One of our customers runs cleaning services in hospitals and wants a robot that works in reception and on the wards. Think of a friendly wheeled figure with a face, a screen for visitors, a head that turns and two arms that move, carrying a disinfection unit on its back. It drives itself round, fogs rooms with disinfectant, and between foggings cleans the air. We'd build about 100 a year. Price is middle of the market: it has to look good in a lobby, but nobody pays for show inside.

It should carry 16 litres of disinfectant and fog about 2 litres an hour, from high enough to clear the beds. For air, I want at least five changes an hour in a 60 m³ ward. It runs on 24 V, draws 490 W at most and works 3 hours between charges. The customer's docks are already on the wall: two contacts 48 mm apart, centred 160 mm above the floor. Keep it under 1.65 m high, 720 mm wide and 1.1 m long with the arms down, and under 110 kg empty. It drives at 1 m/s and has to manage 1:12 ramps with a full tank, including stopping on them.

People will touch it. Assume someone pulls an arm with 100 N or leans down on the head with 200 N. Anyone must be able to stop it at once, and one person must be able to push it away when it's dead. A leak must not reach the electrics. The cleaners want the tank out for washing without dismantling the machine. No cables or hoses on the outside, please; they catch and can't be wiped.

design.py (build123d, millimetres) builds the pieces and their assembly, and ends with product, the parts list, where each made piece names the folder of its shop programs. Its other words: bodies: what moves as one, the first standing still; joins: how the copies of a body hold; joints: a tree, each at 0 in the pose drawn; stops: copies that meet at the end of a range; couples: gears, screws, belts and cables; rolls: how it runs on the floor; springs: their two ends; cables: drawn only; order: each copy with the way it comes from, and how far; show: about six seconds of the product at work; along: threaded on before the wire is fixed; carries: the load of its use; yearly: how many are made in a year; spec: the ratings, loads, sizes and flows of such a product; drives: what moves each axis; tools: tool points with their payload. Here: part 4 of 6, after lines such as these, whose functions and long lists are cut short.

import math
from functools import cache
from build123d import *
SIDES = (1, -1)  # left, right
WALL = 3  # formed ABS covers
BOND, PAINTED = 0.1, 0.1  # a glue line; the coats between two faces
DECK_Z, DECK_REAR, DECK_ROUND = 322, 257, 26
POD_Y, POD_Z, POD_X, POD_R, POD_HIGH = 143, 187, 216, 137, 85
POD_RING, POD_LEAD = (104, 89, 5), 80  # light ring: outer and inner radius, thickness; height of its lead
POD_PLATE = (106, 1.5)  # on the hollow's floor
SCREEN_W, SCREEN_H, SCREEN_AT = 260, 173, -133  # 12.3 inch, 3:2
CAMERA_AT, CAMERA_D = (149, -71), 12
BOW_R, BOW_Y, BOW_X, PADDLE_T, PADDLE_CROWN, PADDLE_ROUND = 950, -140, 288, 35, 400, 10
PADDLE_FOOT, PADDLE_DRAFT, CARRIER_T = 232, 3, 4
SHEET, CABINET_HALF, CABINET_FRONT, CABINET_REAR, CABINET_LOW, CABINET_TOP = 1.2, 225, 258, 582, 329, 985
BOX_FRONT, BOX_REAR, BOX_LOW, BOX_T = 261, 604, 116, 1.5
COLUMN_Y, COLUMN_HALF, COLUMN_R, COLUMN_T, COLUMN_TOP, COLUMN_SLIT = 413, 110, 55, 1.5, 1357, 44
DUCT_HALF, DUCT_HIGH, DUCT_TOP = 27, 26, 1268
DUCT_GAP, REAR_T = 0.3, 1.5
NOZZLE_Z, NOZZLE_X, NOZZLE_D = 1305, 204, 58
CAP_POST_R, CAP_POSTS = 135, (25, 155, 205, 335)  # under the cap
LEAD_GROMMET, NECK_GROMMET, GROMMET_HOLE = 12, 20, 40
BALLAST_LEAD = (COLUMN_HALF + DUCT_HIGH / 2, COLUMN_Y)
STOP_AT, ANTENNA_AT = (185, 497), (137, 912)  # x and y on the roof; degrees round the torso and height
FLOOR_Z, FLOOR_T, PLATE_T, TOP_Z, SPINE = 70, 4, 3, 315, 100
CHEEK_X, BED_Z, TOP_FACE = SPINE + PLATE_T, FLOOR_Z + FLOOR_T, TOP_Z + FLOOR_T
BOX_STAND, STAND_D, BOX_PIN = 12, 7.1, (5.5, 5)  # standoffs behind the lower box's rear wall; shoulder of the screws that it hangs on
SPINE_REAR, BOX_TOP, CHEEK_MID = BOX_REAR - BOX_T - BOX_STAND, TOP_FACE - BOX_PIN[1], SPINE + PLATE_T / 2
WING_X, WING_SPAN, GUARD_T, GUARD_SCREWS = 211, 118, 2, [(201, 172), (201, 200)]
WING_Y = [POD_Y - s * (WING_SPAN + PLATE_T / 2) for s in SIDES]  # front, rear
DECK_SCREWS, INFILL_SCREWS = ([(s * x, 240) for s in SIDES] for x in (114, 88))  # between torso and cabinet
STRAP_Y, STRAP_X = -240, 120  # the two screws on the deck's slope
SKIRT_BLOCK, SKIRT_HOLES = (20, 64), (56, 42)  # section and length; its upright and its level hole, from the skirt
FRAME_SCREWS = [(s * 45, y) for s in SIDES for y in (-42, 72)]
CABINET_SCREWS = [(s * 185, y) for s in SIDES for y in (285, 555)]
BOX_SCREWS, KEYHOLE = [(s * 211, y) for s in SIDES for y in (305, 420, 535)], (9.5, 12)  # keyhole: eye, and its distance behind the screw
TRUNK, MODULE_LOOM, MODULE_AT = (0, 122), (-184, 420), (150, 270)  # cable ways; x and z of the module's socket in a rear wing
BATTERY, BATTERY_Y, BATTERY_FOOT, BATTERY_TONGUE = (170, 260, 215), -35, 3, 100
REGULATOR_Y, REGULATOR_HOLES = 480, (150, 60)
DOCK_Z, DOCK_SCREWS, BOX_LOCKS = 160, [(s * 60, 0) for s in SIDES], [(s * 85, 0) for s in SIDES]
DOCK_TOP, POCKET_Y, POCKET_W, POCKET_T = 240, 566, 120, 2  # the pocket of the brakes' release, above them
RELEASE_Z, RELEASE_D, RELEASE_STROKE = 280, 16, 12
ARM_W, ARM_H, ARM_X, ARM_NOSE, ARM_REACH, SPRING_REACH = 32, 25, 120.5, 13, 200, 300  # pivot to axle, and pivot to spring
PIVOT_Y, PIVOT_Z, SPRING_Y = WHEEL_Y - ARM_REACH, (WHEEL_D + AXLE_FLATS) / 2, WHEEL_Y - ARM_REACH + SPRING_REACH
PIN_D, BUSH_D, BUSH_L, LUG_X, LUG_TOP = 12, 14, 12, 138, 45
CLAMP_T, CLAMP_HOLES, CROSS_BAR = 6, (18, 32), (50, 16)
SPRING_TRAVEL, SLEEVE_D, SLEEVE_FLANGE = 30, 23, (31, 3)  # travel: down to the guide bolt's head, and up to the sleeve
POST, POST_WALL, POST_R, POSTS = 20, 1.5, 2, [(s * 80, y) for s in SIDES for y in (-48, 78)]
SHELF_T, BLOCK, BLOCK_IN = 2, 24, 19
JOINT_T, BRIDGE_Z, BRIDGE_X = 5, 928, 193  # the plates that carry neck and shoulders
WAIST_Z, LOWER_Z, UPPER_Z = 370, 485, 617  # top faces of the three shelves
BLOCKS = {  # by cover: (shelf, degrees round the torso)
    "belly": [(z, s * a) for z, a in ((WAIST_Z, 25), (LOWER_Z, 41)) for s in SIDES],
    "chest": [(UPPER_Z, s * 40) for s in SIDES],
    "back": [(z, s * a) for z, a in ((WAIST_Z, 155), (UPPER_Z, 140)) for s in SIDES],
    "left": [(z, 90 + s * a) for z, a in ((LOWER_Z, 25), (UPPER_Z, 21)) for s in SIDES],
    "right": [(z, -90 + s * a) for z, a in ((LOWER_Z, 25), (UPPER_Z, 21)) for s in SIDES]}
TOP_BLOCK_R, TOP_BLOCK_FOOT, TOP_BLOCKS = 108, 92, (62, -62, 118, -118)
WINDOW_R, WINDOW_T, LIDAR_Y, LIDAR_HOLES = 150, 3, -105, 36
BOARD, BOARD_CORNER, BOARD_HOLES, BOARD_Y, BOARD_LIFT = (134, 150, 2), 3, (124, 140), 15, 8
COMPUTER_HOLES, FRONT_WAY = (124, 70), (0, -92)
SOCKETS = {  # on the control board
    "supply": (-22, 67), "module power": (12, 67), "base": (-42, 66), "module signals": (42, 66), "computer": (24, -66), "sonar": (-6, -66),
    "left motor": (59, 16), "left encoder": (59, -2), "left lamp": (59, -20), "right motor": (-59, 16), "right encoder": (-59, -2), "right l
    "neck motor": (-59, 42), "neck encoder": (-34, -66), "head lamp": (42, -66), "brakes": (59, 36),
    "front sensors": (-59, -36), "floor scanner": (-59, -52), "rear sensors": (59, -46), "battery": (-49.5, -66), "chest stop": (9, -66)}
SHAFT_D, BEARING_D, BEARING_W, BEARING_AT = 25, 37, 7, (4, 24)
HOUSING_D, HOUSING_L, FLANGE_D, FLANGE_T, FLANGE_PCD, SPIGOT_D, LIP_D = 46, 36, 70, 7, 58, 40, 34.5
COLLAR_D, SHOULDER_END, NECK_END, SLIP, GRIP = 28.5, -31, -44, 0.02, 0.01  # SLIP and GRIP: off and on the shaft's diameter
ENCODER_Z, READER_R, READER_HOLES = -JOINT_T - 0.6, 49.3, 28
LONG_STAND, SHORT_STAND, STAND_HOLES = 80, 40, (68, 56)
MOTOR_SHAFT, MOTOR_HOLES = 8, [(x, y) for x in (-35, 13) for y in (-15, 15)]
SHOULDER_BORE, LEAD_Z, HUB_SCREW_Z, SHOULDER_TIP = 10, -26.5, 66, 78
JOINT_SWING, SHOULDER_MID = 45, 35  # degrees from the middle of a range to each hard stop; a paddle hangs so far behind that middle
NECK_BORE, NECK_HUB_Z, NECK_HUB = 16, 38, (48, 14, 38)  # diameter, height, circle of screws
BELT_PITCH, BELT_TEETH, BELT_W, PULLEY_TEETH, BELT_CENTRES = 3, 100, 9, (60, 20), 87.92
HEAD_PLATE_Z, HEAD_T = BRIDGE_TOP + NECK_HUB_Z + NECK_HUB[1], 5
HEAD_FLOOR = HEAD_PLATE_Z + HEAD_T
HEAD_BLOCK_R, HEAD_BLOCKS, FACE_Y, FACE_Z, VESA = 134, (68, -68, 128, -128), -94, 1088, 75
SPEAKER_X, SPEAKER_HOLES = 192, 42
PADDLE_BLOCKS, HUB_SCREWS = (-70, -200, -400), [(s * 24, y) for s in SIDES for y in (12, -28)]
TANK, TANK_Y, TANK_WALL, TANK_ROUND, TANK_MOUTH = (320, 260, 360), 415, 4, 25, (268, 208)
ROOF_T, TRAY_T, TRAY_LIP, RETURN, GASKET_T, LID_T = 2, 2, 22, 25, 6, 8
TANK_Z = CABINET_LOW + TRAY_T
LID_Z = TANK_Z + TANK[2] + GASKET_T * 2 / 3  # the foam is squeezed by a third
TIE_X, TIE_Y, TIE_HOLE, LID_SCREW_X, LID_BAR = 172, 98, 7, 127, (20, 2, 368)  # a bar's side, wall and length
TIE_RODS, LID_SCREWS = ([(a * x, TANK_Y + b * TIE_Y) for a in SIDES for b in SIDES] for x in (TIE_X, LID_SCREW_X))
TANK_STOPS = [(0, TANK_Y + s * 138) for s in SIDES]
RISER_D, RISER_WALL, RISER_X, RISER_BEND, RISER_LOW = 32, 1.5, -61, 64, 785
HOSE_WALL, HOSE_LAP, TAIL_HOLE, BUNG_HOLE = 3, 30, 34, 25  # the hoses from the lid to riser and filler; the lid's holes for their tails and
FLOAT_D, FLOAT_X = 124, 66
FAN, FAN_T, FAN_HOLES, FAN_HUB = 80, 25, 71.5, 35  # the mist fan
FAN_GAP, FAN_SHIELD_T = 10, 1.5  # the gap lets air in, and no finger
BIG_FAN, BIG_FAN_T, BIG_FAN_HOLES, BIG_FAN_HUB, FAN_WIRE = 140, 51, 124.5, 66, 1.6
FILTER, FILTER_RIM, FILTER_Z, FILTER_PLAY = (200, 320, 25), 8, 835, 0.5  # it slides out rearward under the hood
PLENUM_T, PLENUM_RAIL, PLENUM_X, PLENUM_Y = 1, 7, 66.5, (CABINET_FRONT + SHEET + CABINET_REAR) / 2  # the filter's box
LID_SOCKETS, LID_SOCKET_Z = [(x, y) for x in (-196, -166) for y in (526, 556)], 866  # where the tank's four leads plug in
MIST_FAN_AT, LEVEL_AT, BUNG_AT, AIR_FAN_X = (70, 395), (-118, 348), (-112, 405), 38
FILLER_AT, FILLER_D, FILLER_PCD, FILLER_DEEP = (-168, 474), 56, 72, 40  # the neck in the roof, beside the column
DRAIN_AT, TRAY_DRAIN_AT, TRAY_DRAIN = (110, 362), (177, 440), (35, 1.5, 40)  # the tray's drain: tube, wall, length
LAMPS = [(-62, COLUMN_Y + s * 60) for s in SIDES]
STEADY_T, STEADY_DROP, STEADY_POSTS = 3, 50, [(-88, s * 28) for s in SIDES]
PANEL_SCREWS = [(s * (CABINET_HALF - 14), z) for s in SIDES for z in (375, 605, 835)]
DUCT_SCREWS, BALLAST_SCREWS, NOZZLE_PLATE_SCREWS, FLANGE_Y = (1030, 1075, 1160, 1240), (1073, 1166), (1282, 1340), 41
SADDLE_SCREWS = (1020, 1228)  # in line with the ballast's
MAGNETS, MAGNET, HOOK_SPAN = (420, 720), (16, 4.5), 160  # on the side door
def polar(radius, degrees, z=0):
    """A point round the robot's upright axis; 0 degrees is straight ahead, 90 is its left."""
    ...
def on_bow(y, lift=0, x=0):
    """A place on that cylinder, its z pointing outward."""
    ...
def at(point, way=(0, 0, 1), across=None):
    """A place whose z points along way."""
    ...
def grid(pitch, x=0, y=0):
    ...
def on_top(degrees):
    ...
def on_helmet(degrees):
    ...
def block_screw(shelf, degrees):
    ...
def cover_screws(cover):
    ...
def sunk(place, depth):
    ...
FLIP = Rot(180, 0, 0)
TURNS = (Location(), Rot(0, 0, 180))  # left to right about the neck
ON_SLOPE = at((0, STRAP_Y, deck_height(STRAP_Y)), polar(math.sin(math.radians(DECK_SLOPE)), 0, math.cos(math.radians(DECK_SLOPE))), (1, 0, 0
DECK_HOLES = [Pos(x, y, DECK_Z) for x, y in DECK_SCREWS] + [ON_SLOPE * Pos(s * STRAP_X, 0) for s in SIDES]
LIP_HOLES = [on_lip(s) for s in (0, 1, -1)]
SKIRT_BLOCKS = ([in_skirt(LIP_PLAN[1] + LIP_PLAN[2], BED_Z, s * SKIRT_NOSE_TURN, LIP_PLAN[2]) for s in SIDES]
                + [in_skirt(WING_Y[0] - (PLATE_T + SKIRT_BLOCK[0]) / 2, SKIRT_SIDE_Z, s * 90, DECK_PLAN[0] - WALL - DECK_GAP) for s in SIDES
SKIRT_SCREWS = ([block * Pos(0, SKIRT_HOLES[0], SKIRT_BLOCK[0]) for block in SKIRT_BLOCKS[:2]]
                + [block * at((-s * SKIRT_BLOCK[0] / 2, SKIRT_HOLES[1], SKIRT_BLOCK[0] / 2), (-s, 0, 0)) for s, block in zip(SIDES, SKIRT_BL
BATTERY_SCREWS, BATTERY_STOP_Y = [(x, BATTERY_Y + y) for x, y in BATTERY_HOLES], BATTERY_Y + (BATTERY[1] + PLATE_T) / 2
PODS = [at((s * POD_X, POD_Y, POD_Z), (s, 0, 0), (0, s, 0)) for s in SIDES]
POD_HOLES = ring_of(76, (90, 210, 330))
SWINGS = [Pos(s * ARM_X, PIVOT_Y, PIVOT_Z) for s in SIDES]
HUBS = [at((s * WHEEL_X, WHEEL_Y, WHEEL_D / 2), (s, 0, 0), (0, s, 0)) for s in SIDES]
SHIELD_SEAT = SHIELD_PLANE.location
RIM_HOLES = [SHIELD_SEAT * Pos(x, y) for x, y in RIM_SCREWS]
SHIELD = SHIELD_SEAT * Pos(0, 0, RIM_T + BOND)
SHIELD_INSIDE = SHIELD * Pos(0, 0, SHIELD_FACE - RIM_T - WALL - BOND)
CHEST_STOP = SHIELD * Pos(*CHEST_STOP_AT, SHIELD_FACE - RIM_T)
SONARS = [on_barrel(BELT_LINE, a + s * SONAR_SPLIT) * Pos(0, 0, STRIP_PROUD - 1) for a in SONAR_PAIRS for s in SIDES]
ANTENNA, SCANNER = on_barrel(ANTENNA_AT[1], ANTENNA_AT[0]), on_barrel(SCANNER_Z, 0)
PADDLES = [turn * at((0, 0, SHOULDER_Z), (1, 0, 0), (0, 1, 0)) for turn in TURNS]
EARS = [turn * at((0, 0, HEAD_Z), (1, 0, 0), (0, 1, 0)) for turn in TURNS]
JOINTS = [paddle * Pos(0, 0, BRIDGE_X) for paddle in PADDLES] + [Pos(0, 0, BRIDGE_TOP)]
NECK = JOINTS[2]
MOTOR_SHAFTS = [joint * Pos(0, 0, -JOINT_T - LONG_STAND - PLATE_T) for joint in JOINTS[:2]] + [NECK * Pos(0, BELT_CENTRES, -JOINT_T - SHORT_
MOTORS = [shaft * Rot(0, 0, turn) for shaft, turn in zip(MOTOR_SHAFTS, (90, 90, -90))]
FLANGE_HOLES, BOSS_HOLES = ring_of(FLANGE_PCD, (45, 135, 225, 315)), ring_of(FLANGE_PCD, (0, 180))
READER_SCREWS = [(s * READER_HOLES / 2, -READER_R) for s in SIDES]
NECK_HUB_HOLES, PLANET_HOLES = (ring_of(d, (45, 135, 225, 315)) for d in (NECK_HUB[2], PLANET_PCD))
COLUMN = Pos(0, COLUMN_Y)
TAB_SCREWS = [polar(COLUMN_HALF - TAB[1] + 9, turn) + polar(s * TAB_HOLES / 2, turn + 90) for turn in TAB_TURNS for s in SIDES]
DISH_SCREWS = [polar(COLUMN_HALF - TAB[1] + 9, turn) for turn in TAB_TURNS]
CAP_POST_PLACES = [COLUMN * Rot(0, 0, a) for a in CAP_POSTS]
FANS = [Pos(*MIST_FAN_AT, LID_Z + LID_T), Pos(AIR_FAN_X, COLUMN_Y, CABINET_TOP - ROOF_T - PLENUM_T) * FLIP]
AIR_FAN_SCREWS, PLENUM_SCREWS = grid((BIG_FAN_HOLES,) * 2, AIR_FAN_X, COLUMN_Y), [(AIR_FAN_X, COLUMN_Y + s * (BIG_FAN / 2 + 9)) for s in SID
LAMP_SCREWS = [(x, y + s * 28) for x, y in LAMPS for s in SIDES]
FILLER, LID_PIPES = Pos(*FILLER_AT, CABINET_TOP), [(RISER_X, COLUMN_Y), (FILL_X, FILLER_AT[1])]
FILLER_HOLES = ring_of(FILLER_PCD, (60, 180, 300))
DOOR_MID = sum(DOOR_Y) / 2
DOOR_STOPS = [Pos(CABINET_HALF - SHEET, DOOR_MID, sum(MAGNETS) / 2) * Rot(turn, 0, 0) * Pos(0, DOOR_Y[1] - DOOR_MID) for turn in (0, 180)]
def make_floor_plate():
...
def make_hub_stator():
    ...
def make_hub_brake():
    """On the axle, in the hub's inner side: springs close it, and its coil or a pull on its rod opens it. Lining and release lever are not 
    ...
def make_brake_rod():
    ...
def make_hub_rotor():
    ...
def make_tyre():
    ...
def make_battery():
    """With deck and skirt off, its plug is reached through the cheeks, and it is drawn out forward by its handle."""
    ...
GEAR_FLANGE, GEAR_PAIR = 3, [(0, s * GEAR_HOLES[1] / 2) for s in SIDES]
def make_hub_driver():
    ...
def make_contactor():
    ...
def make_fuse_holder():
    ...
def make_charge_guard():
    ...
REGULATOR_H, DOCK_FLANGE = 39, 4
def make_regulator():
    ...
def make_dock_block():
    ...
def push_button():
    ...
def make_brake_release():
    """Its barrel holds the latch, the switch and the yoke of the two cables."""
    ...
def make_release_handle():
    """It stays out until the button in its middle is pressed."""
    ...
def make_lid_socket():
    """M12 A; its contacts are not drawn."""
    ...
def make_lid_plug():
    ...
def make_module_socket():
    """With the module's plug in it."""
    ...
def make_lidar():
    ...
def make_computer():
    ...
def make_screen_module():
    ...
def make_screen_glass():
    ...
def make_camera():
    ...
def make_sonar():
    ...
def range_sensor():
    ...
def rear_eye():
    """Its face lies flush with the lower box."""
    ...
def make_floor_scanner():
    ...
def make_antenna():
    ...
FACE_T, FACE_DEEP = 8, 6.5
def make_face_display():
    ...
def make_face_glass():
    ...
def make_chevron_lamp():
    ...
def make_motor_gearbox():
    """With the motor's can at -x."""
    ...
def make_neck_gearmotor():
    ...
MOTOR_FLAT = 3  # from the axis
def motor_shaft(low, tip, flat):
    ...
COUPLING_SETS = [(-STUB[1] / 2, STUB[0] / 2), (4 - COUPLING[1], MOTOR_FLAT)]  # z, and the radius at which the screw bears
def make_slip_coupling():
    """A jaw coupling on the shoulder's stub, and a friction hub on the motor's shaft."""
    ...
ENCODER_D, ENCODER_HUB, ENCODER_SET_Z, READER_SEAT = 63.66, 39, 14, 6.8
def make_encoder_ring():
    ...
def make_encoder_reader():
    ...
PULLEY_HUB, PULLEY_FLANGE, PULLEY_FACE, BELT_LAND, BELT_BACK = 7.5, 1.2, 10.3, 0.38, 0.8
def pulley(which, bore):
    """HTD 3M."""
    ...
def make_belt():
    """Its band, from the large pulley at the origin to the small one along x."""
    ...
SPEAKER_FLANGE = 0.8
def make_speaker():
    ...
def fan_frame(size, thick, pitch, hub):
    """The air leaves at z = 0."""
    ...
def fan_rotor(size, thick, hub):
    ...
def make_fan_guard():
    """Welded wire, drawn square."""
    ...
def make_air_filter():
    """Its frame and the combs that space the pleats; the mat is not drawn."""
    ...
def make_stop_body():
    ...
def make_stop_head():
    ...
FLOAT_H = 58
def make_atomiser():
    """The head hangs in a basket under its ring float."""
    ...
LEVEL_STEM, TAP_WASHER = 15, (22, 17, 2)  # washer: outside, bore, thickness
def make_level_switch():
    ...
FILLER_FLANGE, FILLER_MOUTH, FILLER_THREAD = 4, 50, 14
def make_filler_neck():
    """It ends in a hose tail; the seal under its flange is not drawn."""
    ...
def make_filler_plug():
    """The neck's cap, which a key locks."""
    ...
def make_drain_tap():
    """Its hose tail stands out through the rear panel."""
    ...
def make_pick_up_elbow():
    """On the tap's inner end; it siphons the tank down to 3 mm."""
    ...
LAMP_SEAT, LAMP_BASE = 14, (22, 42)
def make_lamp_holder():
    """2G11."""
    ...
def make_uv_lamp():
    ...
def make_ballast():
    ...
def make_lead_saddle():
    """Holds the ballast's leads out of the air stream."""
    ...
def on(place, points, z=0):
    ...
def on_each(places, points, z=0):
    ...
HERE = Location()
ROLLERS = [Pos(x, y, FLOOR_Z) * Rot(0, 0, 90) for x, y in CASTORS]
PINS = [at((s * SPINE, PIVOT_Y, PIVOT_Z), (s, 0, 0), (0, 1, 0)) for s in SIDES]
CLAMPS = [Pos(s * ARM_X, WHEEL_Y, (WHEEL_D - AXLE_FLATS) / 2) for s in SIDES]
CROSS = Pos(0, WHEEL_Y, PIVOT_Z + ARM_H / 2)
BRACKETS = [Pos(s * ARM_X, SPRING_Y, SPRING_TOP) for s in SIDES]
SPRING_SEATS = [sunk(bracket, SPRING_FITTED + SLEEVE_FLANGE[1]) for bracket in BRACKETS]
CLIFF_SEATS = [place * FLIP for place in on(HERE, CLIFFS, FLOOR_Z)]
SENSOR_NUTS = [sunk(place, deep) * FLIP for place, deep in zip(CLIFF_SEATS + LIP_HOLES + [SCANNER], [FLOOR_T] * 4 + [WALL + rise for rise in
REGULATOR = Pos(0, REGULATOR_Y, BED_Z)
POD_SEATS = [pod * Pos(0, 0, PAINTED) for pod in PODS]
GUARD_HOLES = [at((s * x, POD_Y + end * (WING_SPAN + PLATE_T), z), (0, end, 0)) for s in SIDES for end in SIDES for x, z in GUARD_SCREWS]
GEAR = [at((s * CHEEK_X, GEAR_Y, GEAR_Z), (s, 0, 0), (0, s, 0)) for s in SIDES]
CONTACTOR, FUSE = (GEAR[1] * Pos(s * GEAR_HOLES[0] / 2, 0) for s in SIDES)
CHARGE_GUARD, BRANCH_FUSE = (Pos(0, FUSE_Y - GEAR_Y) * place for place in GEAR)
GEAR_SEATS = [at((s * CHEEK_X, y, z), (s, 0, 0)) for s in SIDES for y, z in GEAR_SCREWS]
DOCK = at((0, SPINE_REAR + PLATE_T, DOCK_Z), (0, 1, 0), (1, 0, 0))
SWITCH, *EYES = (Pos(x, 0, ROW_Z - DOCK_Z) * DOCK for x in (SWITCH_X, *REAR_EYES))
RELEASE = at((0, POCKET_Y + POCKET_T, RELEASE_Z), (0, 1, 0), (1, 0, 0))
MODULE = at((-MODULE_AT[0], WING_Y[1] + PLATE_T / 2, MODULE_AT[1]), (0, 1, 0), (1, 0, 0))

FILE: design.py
BLOCK_PLACES = {level: [a for places in BLOCKS.values() for z, a in places if z == level] for level in (WAIST_Z, LOWER_Z, UPPER_Z)}
BOARD_SEAT = Pos(0, BOARD_Y, LOWER_Z + BOARD_LIFT)
COVER_HOLES = cover_screws("back") + [on_top(a) for a in TOP_BLOCKS] + cover_screws("left") + cover_screws("right")
ENCODERS = [joint * Pos(0, 0, ENCODER_Z) * FLIP for joint in JOINTS]
READERS = [joint * Pos(0, 0, -JOINT_T) * Rot(0, 0, -90) * FLIP for joint in JOINTS]
ENCODER_SETS = [ring * radial(ENCODER_SET_Z, a, SHAFT_D / 2 + 6) for ring in ENCODERS for a in (0, 90)]
SHAFTS = [joint * Rot(0, 0, s * SHOULDER_MID) for joint, s in zip(JOINTS, (*SIDES, 0))]
LIMITS = [shaft * radial(LIMIT_Z, 90, radius) for shaft, radius in zip(SHAFTS, (STOP_PIN_TIP, STOP_PIN_TIP, SPACER[0] / 2))]
STANDS = on_each(MOTORS[:2], grid(STAND_HOLES[::-1])) + on(MOTORS[2], grid(STAND_HOLES))
COUPLINGS = [joint * Pos(0, 0, SHOULDER_END) for joint in JOINTS[:2]]
CLUTCH_SETS = [coupling * radial(z, 0, seat + 12) for coupling in COUPLINGS for z, seat in COUPLING_SETS]
PULLEYS = [NECK * Pos(0, y, NECK_END) for y in (0, BELT_CENTRES)]
PULLEY_SETS = [PULLEYS[0] * radial(PULLEY_HUB / 2, 0, SHAFT_D / 2 + 6), PULLEYS[1] * radial(PULLEY_HUB / 2, 0, MOTOR_FLAT + 6)]
HUB_BOLTS = [joint * radial(HUB_SCREW_Z, a, HUB_SCREW_SEAT) for joint in JOINTS[:2] for a in HUB_TURNS]
CARRIER_HOLES = [paddle * on_bow(y, 0, x) for paddle in PADDLES for x, y in HUB_SCREWS]

PADDLE_HOLES = [paddle * on_bow(y, -CARRIER_T) * FLIP for paddle in PADDLES for y in PADDLE_BLOCKS]
FACE = at((0, FACE_Y, FACE_Z), (0, -1, 0), (1, 0, 0))
HELMET_HOLES = [on_helmet(a) for a in HEAD_BLOCKS[2:]]
TANK_SEAT, LID_TOP = Pos(0, TANK_Y, TANK_Z), LID_Z + LID_T
FLOATS = [Pos(0, TANK_Y, TANK_Z + TANK_WALL) * turn * Pos(FLOAT_X, 0) for turn in TURNS]
LINK = Pos(0, TANK_Y, TANK_Z + TANK_WALL + FLOAT_H)
STOP = Pos(*STOP_AT, CABINET_TOP)
STOPS = [STOP, CHEST_STOP]
BALLAST = COLUMN * at((COLUMN_HALF + DUCT_HIGH - COLUMN_T, 0, sum(BALLAST_SCREWS) / 2), (-1, 0, 0), (0, 1, 0))
SADDLES = [Pos(0, 0, z - BALLAST.position.Z) * BALLAST for z in SADDLE_SCREWS]
SPOUT = COLUMN * at((COLUMN_HALF + COLUMN_T, 0, NOZZLE_Z), (1, 0, 0), (0, 0, 1))
NOZZLE = COLUMN * at((NOZZLE_X, 0, NOZZLE_Z), (1, 0, 0), (0, 0, -1))
TAP_SEAT = TANK_SEAT * DRAIN * Pos(0, 0, 0.8 * TAP_WASHER[2])  # the washer is squeezed by a fifth
FAN_SHIELD, BAR_TOP = FANS[0] * Pos(0, 0, FAN_T + FAN_GAP), LID_TOP + LID_BAR[0]
WING_CLIPS = [Pos(*where, z + HOSE_LAP / 2) * Rot(0, 0, turn) for where, z, turn in (
    (LID_PIPES[0], HOSE_LOW, 0), (LID_PIPES[1], HOSE_LOW, -60), (LID_PIPES[0], RISER_LOW, 60), (FILLER_AT, FILL_TOP - HOSE_LAP, -60))]
LID_PLUGS = [place * FLIP for place in on(HERE, LID_SOCKETS, LID_SOCKET_Z)]
STEADY = COLUMN * Pos(0, 0, COLUMN_TOP - STEADY_DROP)
HOSE, HOSE_L = Pos(*TRAY_DRAIN_AT, TANK_Z - TRAY_DRAIN[2] / 2), 190
LED_T, LAMP_AT = 1.6, -290

if __name__ == "__main__":
    assembly = Compound(children=[
        Pos(0, 0, FLOOR_Z) * make_floor_plate(),  # Floor plate-1
        *[Pos(s * CHEEK_MID, 0) * make_cheek() for s in SIDES],  # Cheek
        Pos(0, 0, TOP_Z) * make_top_plate(),  # Top plate-1
        *[Pos(0, WING_Y[0]) * turn * make_front_wing() for turn in TURNS],  # Front wing
        *[Pos(0, WING_Y[1]) * turn * make_rear_wing() for turn in TURNS],  # Rear wing
        *[Pos(s * (LUG_X + FLOOR_T / 2), PIVOT_Y, PIVOT_Z) * make_pivot_lug() for s in SIDES],  # Pivot lug
        *[Pos(0, PIVOT_Y) * turn * make_pivot_rib() for turn in TURNS],  # Pivot rib
        *[p * Pos(0, 0, CLAMP_T / 2) * Rot(0, turn, 0) * make_spring_bracket() for p, turn in zip(BRACKETS, (0, 180))],  # Spring bracket
        *[sunk(ON_SLOPE, WALL) * turn * Pos(STRAP_X, 0) * make_nose_strap() for turn in TURNS],  # Nose strap
        Pos(0, BATTERY_STOP_Y, BED_Z) * make_battery_stop(),  # Battery stop-1
        Pos(0, SPINE_REAR) * make_dock_plate(),  # Dock plate-1
        make_release_pocket(),  # Release pocket-1
        *[p * FLIP * clinch_nut(4) for p in on(DOCK, DOCK_SCREWS, -PLATE_T)],  # Dock nut
        *[p * sleeve(STAND_D, 4, BOX_STAND) for p in on(DOCK, BOX_LOCKS, -PLATE_T)],  # Box standoff
        *[p * FLIP * clinch_nut(6) for p in on(HERE, BATTERY_SCREWS, FLOOR_Z)],  # Battery nut
        *[p * FLIP * clinch_nut(4) for p in on(REGULATOR, grid(REGULATOR_HOLES), -FLOOR_T)],  # Regulator nut
        *[sunk(p, SKIRT_BLOCK[0] + plate) * FLIP * clinch_nut(4) for p, plate in zip(SKIRT_SCREWS, (FLOOR_T, FLOOR_T, PLATE_T, PLATE_T))],  # Skirt nut
        *[sunk(p, PLATE_T) * FLIP * clinch_nut(4) for p in GEAR_SEATS],  # Cheek nut
        *[p * FLIP * clinch_nut(6) for p in on(HERE, FRAME_SCREWS, TOP_Z)],  # Frame nut
        Pos(*TRUNK, TOP_FACE) * grommet(GROMMET_HOLE, FLOOR_T),  # Trunk grommet-1
        *[p * make_castor_head() for p in ROLLERS],  # Castor head
        *[p * make_castor_fork() for p in ROLLERS],  # Castor fork
        *[p * make_castor_wheel() for p in ROLLERS],  # Castor wheel
        *[p * Pos(0, 0, FLOOR_T) * make_castor_nut() for p in ROLLERS],  # Castor nut
        *[p * range_sensor() for p in CLIFF_SEATS],  # Cliff sensor
        *[p * nut(8, 13, 4) for p in SENSOR_NUTS],  # Sensor nut
        *[p * make_swing_arm() for p in SWINGS],  # Swing arm
        *[p * at((s * ARM_W / 2, 0, 0), (s, 0, 0)) * make_pivot_bush() for p in SWINGS for s in SIDES],  # Pivot bush
        *[p * make_pivot_pin() for p in PINS],  # Pivot pin
        *[p * Pos(0, 0, PIN_GRIP + PIN_CLIP[2]) * open_ring(18.5, PIN_CLIP[0], CLIP_T, 7.6) for p in PINS],  # Pin clip
        *[p * make_hub_stator() for p in HUBS],  # Hub stator
        *[p * make_hub_brake() for p in HUBS],  # Hub brake
        *[p * BRAKE_ROD * make_brake_rod() for p in HUBS],  # Brake rod
        *[p * make_hub_rotor() for p in HUBS],  # Hub rotor
        *[p * make_tyre() for p in HUBS],  # Tyre
        *[p * make_axle_clamp() for p in CLAMPS],  # Axle clamp
        *[p * FLIP * button_screw(6, 20) for p in on_each(CLAMPS, grid(CLAMP_HOLES), -CLAMP_T)],  # Clamp screw
        CROSS * make_cross_bar(),  # Cross bar-1
        *[p * cap_screw(6, 25) for p in on(CROSS, CROSS_BAR_HOLES, CROSS_BAR[1])],  # Cross bar screw
        *[p * make_suspension_spring() for p in SPRING_SEATS],  # Suspension spring
        *[p * make_bump_sleeve() for p in BRACKETS],  # Bump sleeve
        *[sunk(p, ARM_H + SPRING_TRAVEL) * FLIP * make_guide_bolt() for p in SPRING_SEATS],  # Guide bolt
        *[p * Pos(0, 0, CLAMP_T) * nut(8, 13, 6.8, 9.2) for p in BRACKETS],  # Droop nut
        Pos(0, BATTERY_Y, BED_Z) * make_battery(),  # Battery-1
        *[p * cap_screw(6, 12) for p in on(HERE, BATTERY_SCREWS, BED_Z + BATTERY_FOOT)],  # Battery screw
        REGULATOR * make_regulator(),  # Regulator-1
        *[p * button_screw(4, 10) for p in on(REGULATOR, grid(REGULATOR_HOLES), GEAR_FLANGE)],  # Regulator screw
        GEAR[0] * make_hub_driver(),  # Hub driver-1
        CONTACTOR * make_contactor(),  # Contactor-1
        FUSE * make_fuse_holder(),  # Main fuse-1
        BRANCH_FUSE * make_fuse_holder(),  # Branch fuse-1
        CHARGE_GUARD * make_charge_guard(),  # Charge guard-1
        *[p * Pos(0, 0, GEAR_FLANGE) * button_screw(4, 10) for p in GEAR_SEATS],  # Switchgear screw
        *[p * make_wheel_guard() for p in PODS],  # Wheel guard
        *[p * Pos(0, POD_LEAD) * grommet(LEAD_GROMMET, GUARD_T) for p in PODS],  # Guard grommet
        *[sunk(p, PLATE_T + GUARD_T) * FLIP * clinch_nut(4) for p in GUARD_HOLES],  # Guard nut
        *[p * FLIP * clinch_nut(4) for p in on_each(PODS, POD_HOLES, -GUARD_T)],  # Pod nut
        *[p * button_screw(4, 8) for p in GUARD_HOLES],  # Guard screw
        *[p * make_wheel_pod() for p in POD_SEATS],  # Wheel pod
        *[p * Pos(0, 0, WALL + PAINTED) * make_pod_plate() for p in POD_SEATS],  # Pod plate
        *[p * button_screw(4, 10) for p in on_each(POD_SEATS, POD_HOLES, WALL + PAINTED + POD_PLATE[1])],  # Pod screw
        *[p * Pos(0, 0, POD_HIGH + BOND) * make_light_ring() for p in POD_SEATS],  # Light ring
        *[p * Pos(0, 0, POD_HIGH + BOND) * sleeve(200, 186, LED_T) for p in POD_SEATS],  # Pod lamp
        make_lower_box(),  # Lower box-1
        *[p * FLIP * nut(4, 7, 3.2) for p in on(HERE, BOX_SCREWS, BOX_TOP - BOX_T)],  # Box nut
        *[p * make_box_screw() for p in on(HERE, BOX_SCREWS, BOX_TOP)],  # Box screw
        *[p * button_screw(4, 8) for p in on(DOCK, BOX_LOCKS, BOX_STAND + BOX_T - PLATE_T)],  # Box lock screw
        DOCK * make_dock_block(),  # Dock block-1
        *[p * button_screw(4, 10) for p in on(DOCK, DOCK_SCREWS, DOCK_FLANGE)],  # Dock screw
        SWITCH * push_button(),  # Main switch-1
        RELEASE * make_brake_release(),  # Brake release-1
        RELEASE * make_release_handle(),  # Release handle-1
        sunk(SWITCH, PLATE_T) * FLIP * nut(22, 25, 3),  # Switch nut-1
        sunk(RELEASE, POCKET_T) * FLIP * nut(RELEASE_D, 22, 4),  # Release nut-1
        *[p * rear_eye() for p in EYES[:2]],  # Rear sonar
        EYES[2] * rear_eye(),  # Dock receiver-1
        *[sunk(p, PLATE_T) * FLIP * nut(18, 24, 4) for p in EYES],  # Rear nut
        make_skirt(),  # Skirt-1
        *[p * range_sensor() for p in LIP_HOLES],  # Toe sensor
        *[p * make_skirt_block() for p in SKIRT_BLOCKS],  # Skirt block
        *[p * cap_screw(4, 30) for p in SKIRT_SCREWS],  # Skirt screw
        make_deck(),  # Deck-1
        *[p * button_screw(4, 8) for p in DECK_HOLES],  # Deck screw
        Pos(0, 0, TOP_FACE) * make_deck_infill(),  # Deck infill-1
        *[p * button_screw(4, 8) for p in on(HERE, INFILL_SCREWS, DECK_Z)],  # Infill screw

        Pos(0, 0, TOP_FACE) * make_foot_plate(),  # Foot plate-1
        *[p * make_post() for p in on(HERE, POSTS, TOP_FACE + FLOOR_T)],  # Post
        Pos(0, 0, WAIST_Z) * make_waist_plate(),  # Waist plate-1
        Pos(0, 0, LOWER_Z) * make_lower_shelf(),  # Lower shelf-1
        Pos(0, 0, UPPER_Z) * make_upper_shelf(),  # Upper shelf-1
        *[Pos(block_screw(z, a) - (0, 0, SHELF_T)) * FLIP * clinch_nut(4) for z, angles in BLOCK_PLACES.items() for a in angles],  # Block nut
        *[p * FLIP * clinch_nut(3) for p in on(HERE, grid(BOARD_HOLES, 0, BOARD_Y), LOWER_Z - SHELF_T)],  # Board nut
        *[p * FLIP * clinch_nut(4) for p in on(HERE, grid(COMPUTER_HOLES, 0, BOARD_Y), UPPER_Z - SHELF_T)],  # Computer nut
        *[Pos(*way, z) * grommet(GROMMET_HOLE, SHELF_T) for way, levels in ((TRUNK, (WAIST_Z, LOWER_Z, UPPER_Z)), (FRONT_WAY, (LOWER_Z, UPPER_Z))) for z in levels],  # Shelf grommet
        NECK * make_shoulder_bridge(),  # Shoulder bridge-1
        *[p * make_shoulder_cheek() for p in JOINTS[:2]],  # Shoulder cheek
        *[p * cap_screw(6, 12) for p in on(HERE, FRAME_SCREWS, TOP_FACE + FLOOR_T)],  # Frame screw
        Pos(0, LIDAR_Y, WAIST_Z - SHELF_T) * FLIP * make_lidar(),  # Lidar-1
        *[p * button_screw(3, 6) for p in on(HERE, grid((LIDAR_HOLES,) * 2, 0, LIDAR_Y), WAIST_Z)],  # Lidar screw
        make_lidar_window(),  # Lidar window-1
        *[p * sleeve(6, 3.2, BOARD_LIFT) for p in on(BOARD_SEAT, grid(BOARD_HOLES), -BOARD_LIFT)],  # Board spacer
        BOARD_SEAT * make_control_board(),  # Control board-1
        *[p * button_screw(3, 14) for p in on(BOARD_SEAT, grid(BOARD_HOLES), BOARD[2])],  # Board screw
        Pos(0, BOARD_Y, UPPER_Z) * make_computer(),  # Computer-1
        *[p * button_screw(4, 8) for p in on(HERE, grid(COMPUTER_HOLES, 0, BOARD_Y), UPPER_Z + 2)],  # Computer screw
        *[Rot(0, 0, a) * make_waist_block() for a in BLOCK_PLACES[WAIST_Z]],  # Waist block
        *[Rot(0, 0, a) * make_lower_block() for a in BLOCK_PLACES[LOWER_Z]],  # Lower block
        *[Rot(0, 0, a) * make_upper_block() for a in BLOCK_PLACES[UPPER_Z]],  # Upper block
        *[Pos(block_screw(z, a) + (0, 0, BLOCK)) * cap_screw(4, 30) for z, angles in BLOCK_PLACES.items() for a in angles],  # Block screw
        *[Rot(0, 0, a) * make_top_block() for a in TOP_BLOCKS],  # Top block
        *[Pos(top_block_screw(a) + (0, 0, TOP_BLOCK_SEAT)) * cap_screw(4, 12) for a in TOP_BLOCKS],  # Top block screw
        make_belly_panel(),  # Belly panel-1
        make_chest_shell(),  # Chest shell-1
        make_back_shell(),  # Back shell-1
        *[turn * make_side_panel() for turn in TURNS],  # Side panel
        *[p * tapping_screw(3.5, 13) for p in COVER_HOLES],  # Cover screw
        make_sensor_strip(),  # Sensor strip-1
        *[p * make_sonar() for p in SONARS],  # Sonar
        SCANNER * make_floor_scanner(),  # Floor scanner-1
        SHIELD_SEAT * make_shield_rim(),  # Shield rim-1
        *[sunk(p, WALL) * FLIP * tapping_screw(3.5, 13) for p in RIM_HOLES],  # Rim screw
        SHIELD * make_chest_shield(),  # Chest shield-1
        SHIELD_INSIDE * Pos(0, SCREEN_AT) * make_screen_module(),  # Screen module-1
        SHIELD_INSIDE * Pos(0, SCREEN_AT) * make_screen_glass(),  # Screen glass-1
        SHIELD_INSIDE * Pos(*CAMERA_AT) * make_camera(),  # Camera-1
        ANTENNA * make_antenna(),  # Antenna-1
        sunk(ANTENNA, WALL + 0.05) * FLIP * nut(6, 8, 2),  # Antenna nut-1

        *[p * make_bearing_housing() for p in JOINTS],  # Bearing housing
        *[p * cap_screw(4, 12) for p in on_each(JOINTS, FLANGE_HOLES, FLANGE_T)],  # Housing screw
        *[p * Pos(0, 0, z) * make_bearing_outer() for p in JOINTS for z in BEARING_AT],  # Bearing outer ring
        *[p * Pos(0, 0, z) * make_bearing_inner() for p in JOINTS for z in BEARING_AT],  # Bearing inner ring
        *[p * Pos(0, 0, LIMIT_Z) * Rot(0, 0, turn) * make_bearing_spacer() for p, turn in zip(SHAFTS, (-90, -90, 90))],  # Bearing spacer
        *[p * make_stop_pin() for p in LIMITS[:2]],  # Stop pin
        LIMITS[2] * cap_screw(5, 10),  # Limit screw-1
        *[p * Pos(0, 0, BEARING_TOP) * open_ring(BORE_CLIP[0], 33, BORE_CLIP[2], 8) for p in JOINTS],  # Bore circlip
        *[p * make_shoulder_shaft() for p in SHAFTS[:2]],  # Shoulder shaft
        NECK * make_neck_shaft(),  # Neck shaft-1
        *[p * Pos(0, 0, BEARING_AT[0] - SHAFT_CLIP[2]) * open_ring(30, SHAFT_CLIP[0], SHAFT_CLIP[2], 4.2) for p in JOINTS],  # Shaft circlip
        *[p * make_encoder_ring() for p in ENCODERS],  # Encoder ring
        *[p * set_screw(4, 6) for p in ENCODER_SETS],  # Encoder set screw
        *[p * make_encoder_reader() for p in READERS],  # Encoder reader
        *[p * FLIP * cap_screw(3, 10) for p in on_each(JOINTS, READER_SCREWS, -JOINT_T - READER_SEAT)],  # Reader screw
        *[p * make_motor_plate() for p in MOTORS[:2]],  # Motor plate
        MOTORS[2] * make_neck_plate(),  # Neck plate-1
        *[p * make_motor_gearbox() for p in MOTORS[:2]],  # Shoulder gearmotor
        *[p * motor_shaft(-33, 15, 12) for p in MOTOR_SHAFTS[:2]],  # Shoulder motor shaft
        MOTORS[2] * make_neck_gearmotor(),  # Neck gearmotor-1
        MOTOR_SHAFTS[2] * motor_shaft(-8, 22, 16),  # Neck motor shaft-1
        *[p * button_screw(4, 8) for p in on_each(MOTORS[:2], MOTOR_HOLES, PLATE_T) + on(MOTORS[2], PLANET_HOLES, PLATE_T)],  # Motor screw
        *[p * Pos(0, 0, PLATE_T + LONG_STAND) * FLIP * standoff(LONG_STAND) for p in STANDS[:8]],  # Shoulder standoff
        *[p * Pos(0, 0, PLATE_T + SHORT_STAND) * FLIP * standoff(SHORT_STAND) for p in STANDS[8:]],  # Neck standoff
        *[p * FLIP * cap_screw(4, 10) for p in STANDS],  # Standoff screw
        *[p * make_slip_coupling() for p in COUPLINGS],  # Slip coupling
        *[p * set_screw(5, 12) for p in CLUTCH_SETS],  # Clutch set screw
        PULLEYS[0] * pulley(0, SHAFT_D),  # Neck pulley-1
        PULLEYS[1] * pulley(1, MOTOR_SHAFT),  # Motor pulley-1
        *[p * set_screw(4, 6) for p in PULLEY_SETS],  # Pulley set screw
        PULLEYS[0] * Pos(0, 0, PULLEY_HUB + PULLEY_FLANGE + PULLEY_FACE / 2) * Rot(0, 0, 90) * make_belt(),  # Belt-1

        *[p * make_shoulder_boss() for p in PADDLES],  # Shoulder boss
        *[p * cap_screw(4, 16) for p in on_each(JOINTS[:2], BOSS_HOLES, FLANGE_T + BOSS_SEAT)],  # Boss screw
        *[p * make_paddle_hub() for p in PADDLES],  # Paddle hub
        *[p * cap_screw(6, 20) for p in HUB_BOLTS],  # Hub screw
        *[p * make_paddle_carrier() for p in PADDLES],  # Paddle carrier
        *[p * tapping_screw(3.5, 16) for p in CARRIER_HOLES],  # Carrier screw
        *[p * on_bow(0) * stack((13, 0, 1), (CARRIER_WAY, -CARRIER_T, 0), bore=7) for p in PADDLES],  # Lead bush
        *[p * on_bow(LAMP_AT, BOND) * make_chevron_lamp() for p in PADDLES],  # Chevron lamp
        *[p * make_paddle() for p in PADDLES],  # Paddle
        *[p * on_bow(y) * on_bow(BOW_Y).inverse() * make_paddle_block() for p in PADDLES for y in PADDLE_BLOCKS],  # Paddle block
        *[p * make_chevron_lens() for p in PADDLES],  # Chevron lens
        *[p * tapping_screw(3.5, 13) for p in PADDLE_HOLES],  # Paddle screw

        NECK * Pos(0, 0, NECK_HUB_Z) * make_neck_hub(),  # Neck hub-1
        NECK * radial(NECK_HUB_Z + NECK_HUB[1] / 2, 90, NECK_HUB[0] / 2) * cap_screw(4, 16),  # Neck screw-1
        Pos(0, 0, HEAD_PLATE_Z) * make_head_frame(),  # Head frame-1
        *[Pos(polar(HEAD_BLOCK_R, a, HEAD_PLATE_Z)) * FLIP * clinch_nut(4) for a in HEAD_BLOCKS],  # Head nut
        Pos(0, 0, HEAD_FLOOR) * grommet(NECK_GROMMET, HEAD_T),  # Neck grommet-1
        *[p * cap_screw(4, 12) for p in on(HERE, NECK_HUB_HOLES, HEAD_FLOOR)],  # Head screw
        *[Rot(0, 0, a) * make_head_block() for a in HEAD_BLOCKS],  # Head block
        *[Pos(polar(HEAD_BLOCK_R, a, HEAD_FLOOR + BLOCK)) * cap_screw(4, 35) for a in HEAD_BLOCKS],  # Head block screw
        FACE * make_face_display(),  # Face display-1

        FACE * Pos(0, 0, FACE_T) * make_face_glass(),  # Face glass-1
        *[p * FLIP * button_screw(4, 10) for p in on(FACE, grid((VESA, VESA)), -HEAD_T)],  # Display screw
        make_helmet_front(),  # Helmet front-1
        make_visor(),  # Visor-1
        make_helmet_back(),  # Helmet back-1
        *[p * tapping_screw(3.5, 13) for p in HELMET_HOLES],  # Helmet screw
        *[p * make_ear_ring() for p in EARS],  # Ear ring
        *[p * Pos(0, 0, SPEAKER_X) * make_speaker() for p in EARS],  # Speaker
        *[p * tapping_screw(2.9, 6.5) for p in on_each(EARS, grid((SPEAKER_HOLES,) * 2), SPEAKER_X + SPEAKER_FLANGE)],  # Speaker screw
        *[p * Pos(0, 0, SPEAKER_X - WALL - BOND - LED_T) * sleeve(112, 98, LED_T) for p in EARS],  # Ear lamp
        *[p * make_ear_disc() for p in EARS],  # Ear disc

        make_cabinet_wall(),  # Cabinet wall-1
        make_cabinet_roof(),  # Cabinet roof-1
        make_drip_tray(),  # Drip tray-1
        *[p * make_door_stop() for p in DOOR_STOPS],  # Door stop
        make_socket_bracket(),  # Socket bracket-1
        *[p * make_lid_socket() for p in LID_PLUGS],  # Lid socket
        *[sunk(p, ROOF_T) * FLIP * nut(16, 19, 3) for p in LID_PLUGS],  # Lid socket nut
        *[p * make_lid_plug() for p in LID_PLUGS],  # Lid plug
        *[p * at((0, -MAGNET_IN, z - sum(MAGNETS) / 2), (-1, 0, 0)) * stack((MAGNET[0], 0, MAGNET[1])) for p in DOOR_STOPS for z in MAGNETS],  # Door magnet
        Pos(CABINET_HALF, 0) * make_side_door(),  # Side door-1
        *[Pos(CABINET_HALF - SHEET, DOOR_MID + s * HOOK_SPAN / 2, CABINET_LOW + TRAY_LIP) * make_door_hook() for s in SIDES],  # Door hook
        *[at((x, CABINET_REAR - SHEET, z), (0, -1, 0)) * clinch_nut(4) for x, z in PANEL_SCREWS],  # Panel nut
        *[COLUMN * Pos(p + (0, 0, CABINET_TOP - ROOF_T)) * FLIP * clinch_nut(4) for p in TAB_SCREWS],  # Roof nut
        *[p * FLIP * clinch_nut(3) for p in on(HERE, LAMP_SCREWS, CABINET_TOP - ROOF_T)],  # Holder nut
        *[p * FLIP * make_tray_nut() for p in on(HERE, TIE_RODS + TANK_STOPS, CABINET_LOW)],  # Tray nut
        *[p * stack((20, 0, 15), (6, -TRAY_T - BLIND_DEEP, 0)) for p in on(HERE, TANK_STOPS, TANK_Z)],  # Tank stop
        Pos(*TRAY_DRAIN_AT, TANK_Z) * make_tray_drain(),  # Tray drain-1
        HOSE * stack((41, -HOSE_L, 0), bore=TRAY_DRAIN[0]),  # Drain hose-1
        HOSE * stack((42.4, -13, -6), bore=41),  # Hose clip-1
        Pos(0, CABINET_REAR) * make_rear_panel(),  # Rear panel-1
        *[at((x, CABINET_REAR + REAR_T, z), (0, 1, 0)) * button_screw(4, 8) for x, z in PANEL_SCREWS],  # Panel screw
        *[p * make_cabinet_spacer() for p in on(HERE, CABINET_SCREWS, TOP_FACE)],  # Cabinet spacer
        *[p * FLIP * make_cabinet_screw() for p in on(HERE, CABINET_SCREWS, TOP_Z)],  # Cabinet screw
        MODULE * make_module_socket(),  # Module socket-1
        sunk(MODULE, PLATE_T) * FLIP * nut(20, 24, 4),  # Socket nut-1
        Pos(*MODULE_LOOM, TANK_Z) * make_loom_gland(),  # Loom gland-1
        Pos(*MODULE_LOOM, CABINET_LOW) * FLIP * nut(25, 30, 5),  # Gland nut-1
        TANK_SEAT * make_tank(),  # Tank-1
        TANK_SEAT * DRAIN * sleeve(*TAP_WASHER),  # Tap washer-1
        TAP_SEAT * make_drain_tap(),  # Drain tap-1
        sunk(TANK_SEAT * DRAIN, TANK_WALL) * FLIP * nut(16.66, 22, 5),  # Tap nut-1
        TAP_SEAT * make_pick_up_elbow(),  # Pick up elbow-1
        *[p * make_atomiser() for p in FLOATS],  # Atomiser
        LINK * make_float_link(),  # Float link-1
        *[p * button_screw(4, 10) for p in on(LINK, LINK_HOLES, 3)],  # Link screw
        TANK_SEAT * Pos(0, 0, TANK[2]) * make_tank_gasket(),  # Tank gasket-1
        Pos(0, 0, LID_Z) * make_tank_lid(),  # Tank lid-1
        *[Pos(0, TANK_Y + s * TIE_Y, LID_TOP) * make_lid_bar() for s in SIDES],  # Lid bar
        *[p * cap_screw(6, 40) for p in on(HERE, LID_SCREWS, BAR_TOP)],  # Lid screw
        *[p * stack((6, -TIE_L, 0)) for p in on(HERE, TIE_RODS, CABINET_LOW - BLIND_DEEP + TIE_L)],  # Tie rod
        *[p * sleeve(12, 6.4, 1.6) for p in on(HERE, TIE_RODS, TANK_Z)],  # Tie washer
        *[p * nut(6, 10, 5.2) for p in on(HERE, TIE_RODS, TANK_Z + 1.6)],  # Jam nut
        *[p * FLIP * nut(6, 10, 5.2, 7) for p in on(HERE, TIE_RODS, LID_TOP)],  # Tie nut
        *[p * make_wing_nut() for p in on(HERE, TIE_RODS, BAR_TOP)],  # Wing nut
        Pos(*LEVEL_AT, LID_Z) * make_level_switch(),  # Level switch-1
        Pos(*LEVEL_AT, LID_TOP) * nut(10, 14, 5),  # Level nut-1
        *[p * make_hose_tail() for p in on(HERE, LID_PIPES, LID_TOP)],  # Hose tail
        *[p * FLIP * nut(TAIL_THREAD[0], *TAIL_HEX) for p in on(HERE, LID_PIPES, LID_Z)],  # Tail nut
        Pos(*LID_PIPES[0], HOSE_LOW) * sleeve(HOSE_D, RISER_D, RISER_LOW + HOSE_LAP - HOSE_LOW),  # Riser hose-1
        Pos(0, FILLER_AT[1]) * make_filler_hose(),  # Filler hose-1
        *[p * make_wing_clip() for p in WING_CLIPS],  # Wing clip
        FILLER * make_filler_neck(),  # Filler neck-1
        FILLER * Pos(0, 0, FILLER_FLANGE) * make_filler_plug(),  # Filler plug-1
        *[p * FLIP * clinch_nut(4) for p in on(FILLER, FILLER_HOLES, -ROOF_T)],  # Filler nut
        *[p * button_screw(4, 10) for p in on(FILLER, FILLER_HOLES, FILLER_FLANGE)],  # Filler screw
        Pos(*BUNG_AT, LID_TOP) * make_lead_bung(),  # Lead bung-1
        FANS[0] * fan_frame(FAN, FAN_T, FAN_HOLES, FAN_HUB),  # Mist fan frame-1
        FANS[0] * fan_rotor(FAN, FAN_T, FAN_HUB),  # Mist fan rotor-1
        *[p * sleeve(8, 4.3, FAN_GAP) for p in on(FAN_SHIELD, grid((FAN_HOLES,) * 2), -FAN_GAP)],  # Fan spacer
        FAN_SHIELD * make_fan_shield(),  # Fan shield-1
        *[p * cap_screw(4, 45) for p in on(FAN_SHIELD, grid((FAN_HOLES,) * 2), FAN_SHIELD_T)],  # Mist fan screw
        *[p * clinch_nut(4) for p in on(HERE, AIR_FAN_SCREWS + PLENUM_SCREWS, CABINET_TOP)],  # Air fan nut
        make_filter_box(),  # Filter box-1
        PLENUM_LEAD * grommet(NECK_GROMMET, PLENUM_T),  # Box grommet-1
        *[p * FLIP * button_screw(4, 8) for p in on(HERE, PLENUM_SCREWS, FANS[1].position.Z)],  # Filter box screw
        FANS[1] * fan_frame(BIG_FAN, BIG_FAN_T, BIG_FAN_HOLES, BIG_FAN_HUB),  # Air fan frame-1
        FANS[1] * fan_rotor(BIG_FAN, BIG_FAN_T, BIG_FAN_HUB),  # Air fan rotor-1
        FANS[1] * Pos(0, 0, BIG_FAN_T) * make_fan_guard(),  # Fan guard-1
        *[p * cap_screw(4, 60) for p in on(FANS[1], grid((BIG_FAN_HOLES,) * 2), BIG_FAN_T + FAN_WIRE)],  # Air fan screw
        Pos(PLENUM_X, PLENUM_Y, FILTER_Z) * make_air_filter(),  # Air filter-1
        Pos(RISER_X, COLUMN_Y, CABINET_TOP) * grommet(GROMMET_HOLE, ROOF_T),  # Roof grommet-1
        Pos(*BALLAST_LEAD, CABINET_TOP) * grommet(LEAD_GROMMET, ROOF_T),  # Lead grommet-1
        COLUMN * make_riser(),  # Riser-1
        *[p * make_stop_body() for p in STOPS],  # Stop body
        *[p * make_stop_head() for p in STOPS],  # Stop head
        *[sunk(p, panel) * FLIP * sleeve(20, 16, 4) for p, panel in zip(STOPS, (ROOF_T, WALL))],  # Stop nut
        *[p * make_lamp_holder() for p in on(HERE, LAMPS, CABINET_TOP)],  # Lamp holder
        *[p * button_screw(3, 8) for p in on(HERE, LAMP_SCREWS, CABINET_TOP + 4)],  # Holder screw
        *[p * make_uv_lamp() for p in on(HERE, LAMPS, CABINET_TOP + LAMP_SEAT)],  # UV lamp
        COLUMN * make_column(),  # Column-1
        *[COLUMN * Pos(p + (0, 0, CABINET_TOP + COLUMN_T)) * button_screw(4, 8) for p in TAB_SCREWS],  # Column screw
        COLUMN * make_duct_cover(),  # Duct cover-1
        BALLAST * make_ballast(),  # Ballast-1
        *[p * make_lead_saddle() for p in SADDLES],  # Lead saddle
        *[COLUMN * on_column_side(z, 0, DUCT_HIGH) * button_screw(4, 6) for z in BALLAST_SCREWS + SADDLE_SCREWS],  # Ballast screw
        COLUMN * make_nozzle_plate(),  # Nozzle plate-1
        *[COLUMN * on_column_side(z, s * FLANGE_Y, COLUMN_T) * tapping_screw(3.5, 9.5) for z in DUCT_SCREWS + NOZZLE_PLATE_SCREWS for s in SIDES],  # Duct screw
        SPOUT * make_nozzle_collar(),  # Nozzle collar-1
        *[p * FLIP * tapping_screw(3.5, 13) for p in on(SPOUT, COLLAR_HOLES, -COLUMN_T)],  # Collar screw
        NOZZLE * make_nozzle(),  # Nozzle-1
        NOZZLE * radial(0, 0, RISER_D / 2 + 12) * set_screw(5, 12),  # Nozzle set screw-1
        COLUMN * make_cap_dish(),  # Cap dish-1
        *[p * FLIP * standoff(STEADY_DROP) for p in on(STEADY, STEADY_POSTS, STEADY_DROP)],  # Steady post
        *[p * nut(4, 7, 3.2, 5) for p in on(COLUMN, STEADY_POSTS, COLUMN_TOP + WALL)],  # Steady nut
        STEADY * make_lamp_steady(),  # Lamp steady-1
        *[p * FLIP * cap_screw(4, 10) for p in on(STEADY, STEADY_POSTS, -STEADY_T)],  # Steady screw
        *[COLUMN * Pos(p + (0, 0, COLUMN_TOP + WALL)) * tapping_screw(3.5, 9.5) for p in DISH_SCREWS],  # Dish screw
        COLUMN * make_cap_dome(),  # Cap dome-1
        *[p * make_cap_post() for p in CAP_POST_PLACES],  # Cap post
        *[p * Pos(0, -CAP_POST_R, COLUMN_TOP) * FLIP * tapping_screw(3.5, 13) for p in CAP_POST_PLACES],  # Cap screw
    ])


# ---------------------------------------------------------------- product

def made(material, finish, *names, **more):
    return {name: {"folder": name.lower().replace(" ", "_"), "material": material, "finish": finish, **more} for name in names}


def standard(size, *names, **more):
    return {name: {"bought": size, **more} for name in names}


def unit(name, material, finish, grams, threads=(), **more):
    return {"bought": name, "material": material, "finish": finish, "grams": grams, "threads": list(threads), **more}


def thread(d, pitch, start, end, male=False):
    return {"male": male, "d": d, "pitch": pitch, "from": list(start), "to": list(end)}


def tapped(points, d, deep):
    return [thread(d, {3: 0.5, 4: 0.7, 6: 1}[d], (x, y, 0), (x, y, deep)) for x, y in points]


def many(name, count, which=0):
    """The first, second or third lot of count copies."""
    return [f"{name}-{which * count + n + 1}" for n in range(count)]


def one(which, *names):
    return [f"{name}-{which + 1}" for name in names]


def axis_of(place, sign=1):
    return [round(sign * v, 6) for v in place.z_axis.direction]


def put(copies, way=(0, 0, 1), travel=60):
    return {"put": [copies] if isinstance(copies, str) else copies, "from": axis_of(way) if isinstance(way, Location) else list(way), "travel": travel}


def led_in(copies, *path):
    return {"put": [copies] if isinstance(copies, str) else copies, "path": [list(move) for move in path]}


def driven_in(name, places, first=0, travel=40):
    """A step for each run of screws that point the same way."""
    steps = []
    for n, place in enumerate(places, first + 1):
        if steps and steps[-1]["from"] == axis_of(place):
            steps[-1]["put"].append(f"{name}-{n}")
        else:
            steps.append(put(f"{name}-{n}", place, travel))
    return steps


def built(name, first, *steps):
    return {"group": name, "steps": [{"put": [first] if isinstance(first, str) else first}, *steps]}


def hinge(name, parent, place, **more):
    return {"name": name, "type": "hinge", "on": parent, "moves": name, "at": list(place.position), "axis": axis_of(place), **more}


def slide(name, parent, place, stroke, **more):
    return {**hinge(name, parent, place, range=[0, stroke], **more), "type": "slide"}


def cable(d, *route, finish="black rubber", bend=3.5):
    """Straight runs through the points, with a bend of so many diameters at each; a body's name holds for the points after it."""
    body, points = "base", []
    for item in route:
        if isinstance(item, str):
            body = item
        else:
            points.append((body, item.position if isinstance(item, Location) else Vector(item)))
    runs = [b - a for (_, a), (_, b) in zip(points, points[1:])]
    through = [(*points[0], runs[0])]
    for k, ((body, corner), a, b) in enumerate(zip(points[1:], runs, runs[1:])):
        room = min(a.length * (0.48 if k else 0.95), b.length * (0.48 if k < len(runs) - 2 else 0.95))
        reach = min(bend * d * math.tan(math.radians(a.get_angle(b)) / 2), room)
        through += [(body, corner - a.normalized() * reach, a), (body, corner + b.normalized() * reach, b)] if reach > 0.5 else [(body, corner, b)]
    through.append((*points[-1], runs[-1]))
    return {"d": d, "finish": finish, "through": [[body, [round(v, 2) for v in p], [round(v, 4) for v in way.normalized()]] for body, p, way in through]}


def socket(name, up=8, x=0, y=0):
    return BOARD_SEAT * Pos(SOCKETS[name][0] + x, SOCKETS[name][1] + y, BOARD[2] + up)


def way_through(hole, x, y, *heights):
    return [(hole[0] + x, hole[1] + y, z) for z in heights]


WHITE, GOLD, DARK, CYAN, ZINC = "#f3f3f1 paint", "#c9a05a paint", "#2b2d30 paint", "#6fd3e6 plastic", "zinc steel"
WET = {"material": "stainless steel 316", "finish": "stainless steel"}
HAND, CORNERS = ("left", "right"), ("front left", "front right", "rear left", "rear right")
AXES = ("left shoulder", "right shoulder", "neck")
CASTOR = "swivel castor, stem or bolt hole 50 x 18, M10 x 15, 40 kg"
HUB_MOTOR = "hub servo motor 170 x 50, 24 V 200 W, 6 N m, 180 rpm, sealed bearings, Hall sensors, 1024-line encoder and spring-applied brake of 8 N m, 0.6 A, with cable release, 25 N over 12 mm"
SHOULDER_MOTOR, NECK_MOTOR = "worm gear motor 5840, 24 V 0.6 A, 10 rpm, 3.5 N m, shaft 8 with flat", "planetary gear motor 42 mm, 51:1, 24 V, 110 rpm, 2.7 N m, shaft 8 with flat"
ENCODER, LEVEL_SWITCH = "magnetic encoder ring and reader 64, bore 25, 25600 steps", "float switch 330 mm, two floats coded by resistors, M10, PP, 24 V 0.5 A"
AIR_FAN, MIST_FAN = (f"axial fan with brushless motor, {rating}" for rating in ("140 x 51, 24 V 62 W, 7500 rpm, 540 m3/h, 650 Pa, PWM input", "80 x 25, 24 V 9 W, 8250 rpm, 210 Pa, IP68"))
STOP_BUTTON, TOUCH_SCREEN = "emergency stop switch for a 16 mm hole, mushroom 30, latching, 2 NC, 5 A", "touch screen 12.3 inch, 24 V 10 W"
DISPLAY = "display 10.1 inch, 1280 x 800, 24 V 5 W, VESA 75"
MAIN_SWITCH, RELEASE_UNIT = "latching push switch 22 mm, 24 V 3 A", f"latching T-handle pull control M16, stroke {RELEASE_STROKE}, with two Bowden cables and an NC contact, 24 V 3 A"
